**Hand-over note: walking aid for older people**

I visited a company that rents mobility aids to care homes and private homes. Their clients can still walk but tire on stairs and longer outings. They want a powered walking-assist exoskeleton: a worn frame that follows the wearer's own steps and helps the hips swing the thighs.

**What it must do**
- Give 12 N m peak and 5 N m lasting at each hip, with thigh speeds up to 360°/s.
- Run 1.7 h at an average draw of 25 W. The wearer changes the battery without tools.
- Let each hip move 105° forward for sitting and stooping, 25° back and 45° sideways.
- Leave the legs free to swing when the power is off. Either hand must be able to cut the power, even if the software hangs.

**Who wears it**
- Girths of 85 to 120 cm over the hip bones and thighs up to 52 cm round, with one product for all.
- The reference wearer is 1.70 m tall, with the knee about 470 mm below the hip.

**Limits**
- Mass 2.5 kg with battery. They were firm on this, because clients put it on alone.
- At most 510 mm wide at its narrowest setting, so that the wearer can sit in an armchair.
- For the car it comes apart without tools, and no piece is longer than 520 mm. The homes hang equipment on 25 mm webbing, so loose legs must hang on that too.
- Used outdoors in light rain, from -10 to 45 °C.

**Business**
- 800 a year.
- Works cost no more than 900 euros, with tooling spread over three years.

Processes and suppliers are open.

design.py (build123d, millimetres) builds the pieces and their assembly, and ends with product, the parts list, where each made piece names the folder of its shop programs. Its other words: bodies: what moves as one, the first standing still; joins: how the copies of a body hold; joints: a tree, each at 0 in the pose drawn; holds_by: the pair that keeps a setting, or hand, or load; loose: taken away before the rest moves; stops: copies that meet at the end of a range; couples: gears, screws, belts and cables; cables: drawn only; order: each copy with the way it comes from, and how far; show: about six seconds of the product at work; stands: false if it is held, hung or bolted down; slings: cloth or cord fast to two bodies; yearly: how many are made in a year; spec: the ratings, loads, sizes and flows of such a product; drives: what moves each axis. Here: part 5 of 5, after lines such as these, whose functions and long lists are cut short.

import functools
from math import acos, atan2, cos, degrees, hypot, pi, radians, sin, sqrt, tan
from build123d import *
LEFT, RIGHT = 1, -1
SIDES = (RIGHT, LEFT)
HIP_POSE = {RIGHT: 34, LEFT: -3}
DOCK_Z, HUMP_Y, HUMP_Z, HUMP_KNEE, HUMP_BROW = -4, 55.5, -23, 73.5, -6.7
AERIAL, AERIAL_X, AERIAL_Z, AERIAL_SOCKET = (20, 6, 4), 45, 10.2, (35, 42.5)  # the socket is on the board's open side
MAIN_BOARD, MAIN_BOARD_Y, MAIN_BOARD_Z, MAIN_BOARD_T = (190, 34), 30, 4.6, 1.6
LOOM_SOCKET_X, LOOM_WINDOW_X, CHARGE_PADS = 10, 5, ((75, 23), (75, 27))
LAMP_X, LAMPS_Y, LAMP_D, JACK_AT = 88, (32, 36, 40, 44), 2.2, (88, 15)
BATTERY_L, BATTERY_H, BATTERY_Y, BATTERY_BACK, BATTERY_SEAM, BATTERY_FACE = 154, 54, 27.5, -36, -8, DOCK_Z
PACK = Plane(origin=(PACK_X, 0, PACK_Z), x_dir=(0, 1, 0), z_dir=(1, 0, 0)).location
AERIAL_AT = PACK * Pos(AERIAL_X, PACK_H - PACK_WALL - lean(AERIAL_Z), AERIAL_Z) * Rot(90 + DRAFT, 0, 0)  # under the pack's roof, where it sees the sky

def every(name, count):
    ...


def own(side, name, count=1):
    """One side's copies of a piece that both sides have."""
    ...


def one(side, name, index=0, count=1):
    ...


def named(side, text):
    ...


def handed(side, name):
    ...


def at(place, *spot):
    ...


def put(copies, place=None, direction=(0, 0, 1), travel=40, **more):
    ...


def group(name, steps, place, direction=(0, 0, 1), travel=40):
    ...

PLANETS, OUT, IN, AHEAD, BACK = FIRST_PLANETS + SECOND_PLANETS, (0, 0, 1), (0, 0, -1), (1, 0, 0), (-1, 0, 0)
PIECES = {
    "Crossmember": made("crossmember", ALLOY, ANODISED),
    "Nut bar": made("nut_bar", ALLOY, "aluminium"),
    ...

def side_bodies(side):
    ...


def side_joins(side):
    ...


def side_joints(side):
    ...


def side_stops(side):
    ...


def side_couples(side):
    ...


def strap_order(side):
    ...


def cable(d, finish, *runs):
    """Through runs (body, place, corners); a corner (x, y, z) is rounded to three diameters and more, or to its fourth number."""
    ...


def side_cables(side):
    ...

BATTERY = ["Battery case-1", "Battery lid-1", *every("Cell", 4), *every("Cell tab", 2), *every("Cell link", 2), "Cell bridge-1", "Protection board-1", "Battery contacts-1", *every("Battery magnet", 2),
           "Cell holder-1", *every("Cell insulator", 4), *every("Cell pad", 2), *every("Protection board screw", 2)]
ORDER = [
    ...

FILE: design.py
    # Each hook is clipped into its eyelet through its gate, and each eyelet and strap stud is two halves that are crimped through the cloth
    *[step for side in SIDES for step in (*[put(hook, along="Belt-1") for hook in own(side, "Snap hook", 2)], put(handed(side, "shoulder strap"), in_place="threaded"), *strap_order(side))],
    *group("battery", [put("Battery case-1"),
                       *group("cells", [put("Cell-1"), put("Cell insulator-1", PACK, AHEAD, 5), put("Cell tab-1", PACK, BACK, 5), put("Cell link-1", PACK, AHEAD, 5),
                                        put("Cell-2", PACK, AHEAD, 5), put("Cell insulator-2", PACK, AHEAD, 5), put("Cell bridge-1", PACK, AHEAD, 5),
                                        *[put(copy, PACK, BACK, 5) for copy in ("Cell-4", "Cell insulator-4", "Cell link-2", "Cell-3", "Cell insulator-3", "Cell tab-2", "Cell pad-1")], put("Cell pad-2", PACK, AHEAD, 5),
                                        put("Cell holder-1", PACK, OUT, 16), put("Protection board-1", PACK, OUT, 10), put(every("Protection board screw", 2), PACK, OUT, 10), put("Battery contacts-1", PACK, OUT, 8)], PACK, OUT, 30),
                       put("Battery lid-1", PACK, OUT, 10), put(every("Battery magnet", 2), PACK, OUT, 6)], PACK, IN, 12),
]

product = {
    "name": "Powered walking assist exoskeleton with hip drives and knee pods",
    "yearly": 800,
    "pieces": PIECES,
    "bodies": {"frame": ["Crossmember-1"], "battery": BATTERY, **side_bodies(RIGHT), **side_bodies(LEFT)},
    "joins": [
        *side_joins(RIGHT), *side_joins(LEFT),
        *[[insert, "Pack front shell-1", "press"] for insert in every("Insert", 4)],  # knurled, and melted in with a hot tip
        *[[magnet, "Pack rear shell-1", "glue"] for magnet in every("Dock magnet", 2)],  # one north and one south pole out, and the battery's the other way round
        *[[gasket, "Crossmember-1", "glue"] for gasket in every("Pack gasket", 2)], ["Dock gasket-1", "Pack rear shell-1", "glue"], ["Socket cap-1", "Pack rear shell-1", "snap"],
        ["Edge trim-1", "Crossmember-1", "snap"], ["Light guide-1", "Pack rear shell-1", "glue"], ["Location aerial-1", "Pack front shell-1", "glue"], ["Dock contacts-1", "Main board-1", "solder"],
        ["Battery lid-1", "Battery case-1", "glue"], *[[magnet, "Battery lid-1", "glue"] for magnet in every("Battery magnet", 2)], ["Battery contacts-1", "Protection board-1", "solder"], ["Battery contacts-1", "Battery lid-1", "glue"],
        *[[cell_copy, "Battery case-1", "glue"] for cell_copy in every("Cell", 4)], *[[*pair, "glue"] for pair in zip(every("Cell insulator", 4), every("Cell", 4))],
        ["Cell pad-1", "Cell tab-1", "glue"], ["Cell pad-2", "Cell bridge-1", "glue"],
        *[[strip, f"Cell-{k}", "weld"] for strip, cells in {"Cell tab-1": [1], "Cell link-1": [1, 2], "Cell bridge-1": [2, 4], "Cell link-2": [4, 3], "Cell tab-2": [3]}.items() for k in cells],
        *[[tab_copy, "Protection board-1", "solder"] for tab_copy in (*every("Cell tab", 2), *every("Cell link", 2), "Cell bridge-1")],
        *[[copy, "Belt-1", "sew"] for copy in ("Lumbar plate-1", *every("Seat ladder lock", 2), "Hanger strap-1")], ["Belt pad-1", "Belt-1", "glue"], ["Hanger strap-1", "Seat strap-1", "sew"], *[[keeper, "Seat strap-1", "clamp"] for keeper in every("Seat keeper", 2)],
        ["Waist strap-1", "Waist buckle socket-1", "tie"], ["Waist strap-2", "Waist buckle plug-1", "tie"], *[["Seat strap-1", lock, "tie"] for lock in every("Seat ladder lock", 2)],  # ladder locks hold them where the wearer sets them
    ],
    "joints": [*side_joints(RIGHT), *side_joints(LEFT),
               {"name": "battery", "type": "slide", "on": "frame", "moves": "battery", "at": at(PACK, 0, BATTERY_Y, DOCK_Z), "axis": [-1, 0, 0], "range": [0, 30], "loose": True, "holds_by": ["Battery magnet-1", "Dock magnet-1"]}],
    "slings": [["Belt-1", *[named(side, "belt plate") for side in SIDES]]],
    "stops": side_stops(RIGHT) + side_stops(LEFT),
    "couples": side_couples(RIGHT) + side_couples(LEFT),
    "drives": [{"joint": named(side, "hip"), "by": [one(side, "Motor stator"), one(side, "Motor rotor")], "rated": 5, "peak": 12, "speed": 360, "brake": False} for side in SIDES],
    # Battery rail: four cells in series, 14.4 V 3.5 Ah 50 Wh, 10 A at most, through the protection board, the dock contacts, the main board's fuse and its MOSFET switch.
    # The key on the pack turns that switch on and off. The stop buttons on both hips lie in one closed loop through the looms, and only ever open it, without software; there is no brake, and the legs then swing freely.
    # Each loom takes that rail (5 A peak, behind a 5 A fuse of its own) and the CAN pair from the main board to a drive board, whose bridge feeds the motor's three phases (8.4 A peak, 6 A rms, for 12 N m) and reads its thermistor.
    # 3.3 V rails, 0.5 A, from a converter on the main board and on each drive board: the rotor encoder is on the drive board; a four-core cable reaches the hip's angle board and another the thigh's sensor board, through the leg's plug.
    # Charging: a 16.8 V 2.2 A charger, from the socket through two leads to the main board, where a 3 A fuse, a suppressor and a switch that opens above 17.2 V lie ahead of the diode. A coaxial lead joins the location aerial to that board.
    # A loom is two cores of 0.35 mm2 and four of 0.08 in one sheath, gripped in the pack and tied to the hip frame; its 35 mm to spare for the width slide lie in the side arm and are drawn taut
    "cables": [*side_cables(RIGHT), *side_cables(LEFT),
               *[cable(1.2, colour, ("frame", PACK, [(JACK_AT[0], JACK_AT[1] + y, DOCK_Z + 13), (JACK_AT[0], JACK_AT[1] + y, 14.5), (*pad, 14.5), (*pad, MAIN_BOARD_Z + MAIN_BOARD_T)]))
                 for colour, y, pad in zip(("red rubber", "black rubber"), (-1.5, 1.5), CHARGE_PADS)],
               cable(1.1, "grey rubber", ("frame", AERIAL_AT, [(0, AERIAL[1] / 2, 3)]), ("frame", PACK, [(AERIAL_X, 92.5, 16.6), (36, 76, 16.6), (36, 58, 15), (54, 48, 13), (54, 9, 11), (AERIAL_SOCKET[0], 9, 9), (*AERIAL_SOCKET, MAIN_BOARD_Z + MAIN_BOARD_T + 1.6)]))],
    "order": ORDER,
    "show": [{"move": {"right hip": right - HIP_POSE[RIGHT], "left hip": left - HIP_POSE[LEFT], "right abduction": sway + aside, "left abduction": -sway, "right cuff tilt": -4 - sway, "left cuff tilt": sway - 4}, "seconds": 1}
             for right, left, sway, aside in ((65, -15, 3, 0), (10, 15, 0, 0), (-20, 65, -3, 0), (15, 10, 0, 0), (60, -20, 3, 0), (10, 0, 0, 30), (34, -3, 0, 0))],
    "stands": False,  # it is worn
    "spec": {"grams": 2500, "volts": 14.4, "watts": 25, "run_hours": 1.7, "celsius": [-10, 45],
             "loads": [{"joint": named(side, "hip"), "newton_metres": 12} for side in SIDES]},
}
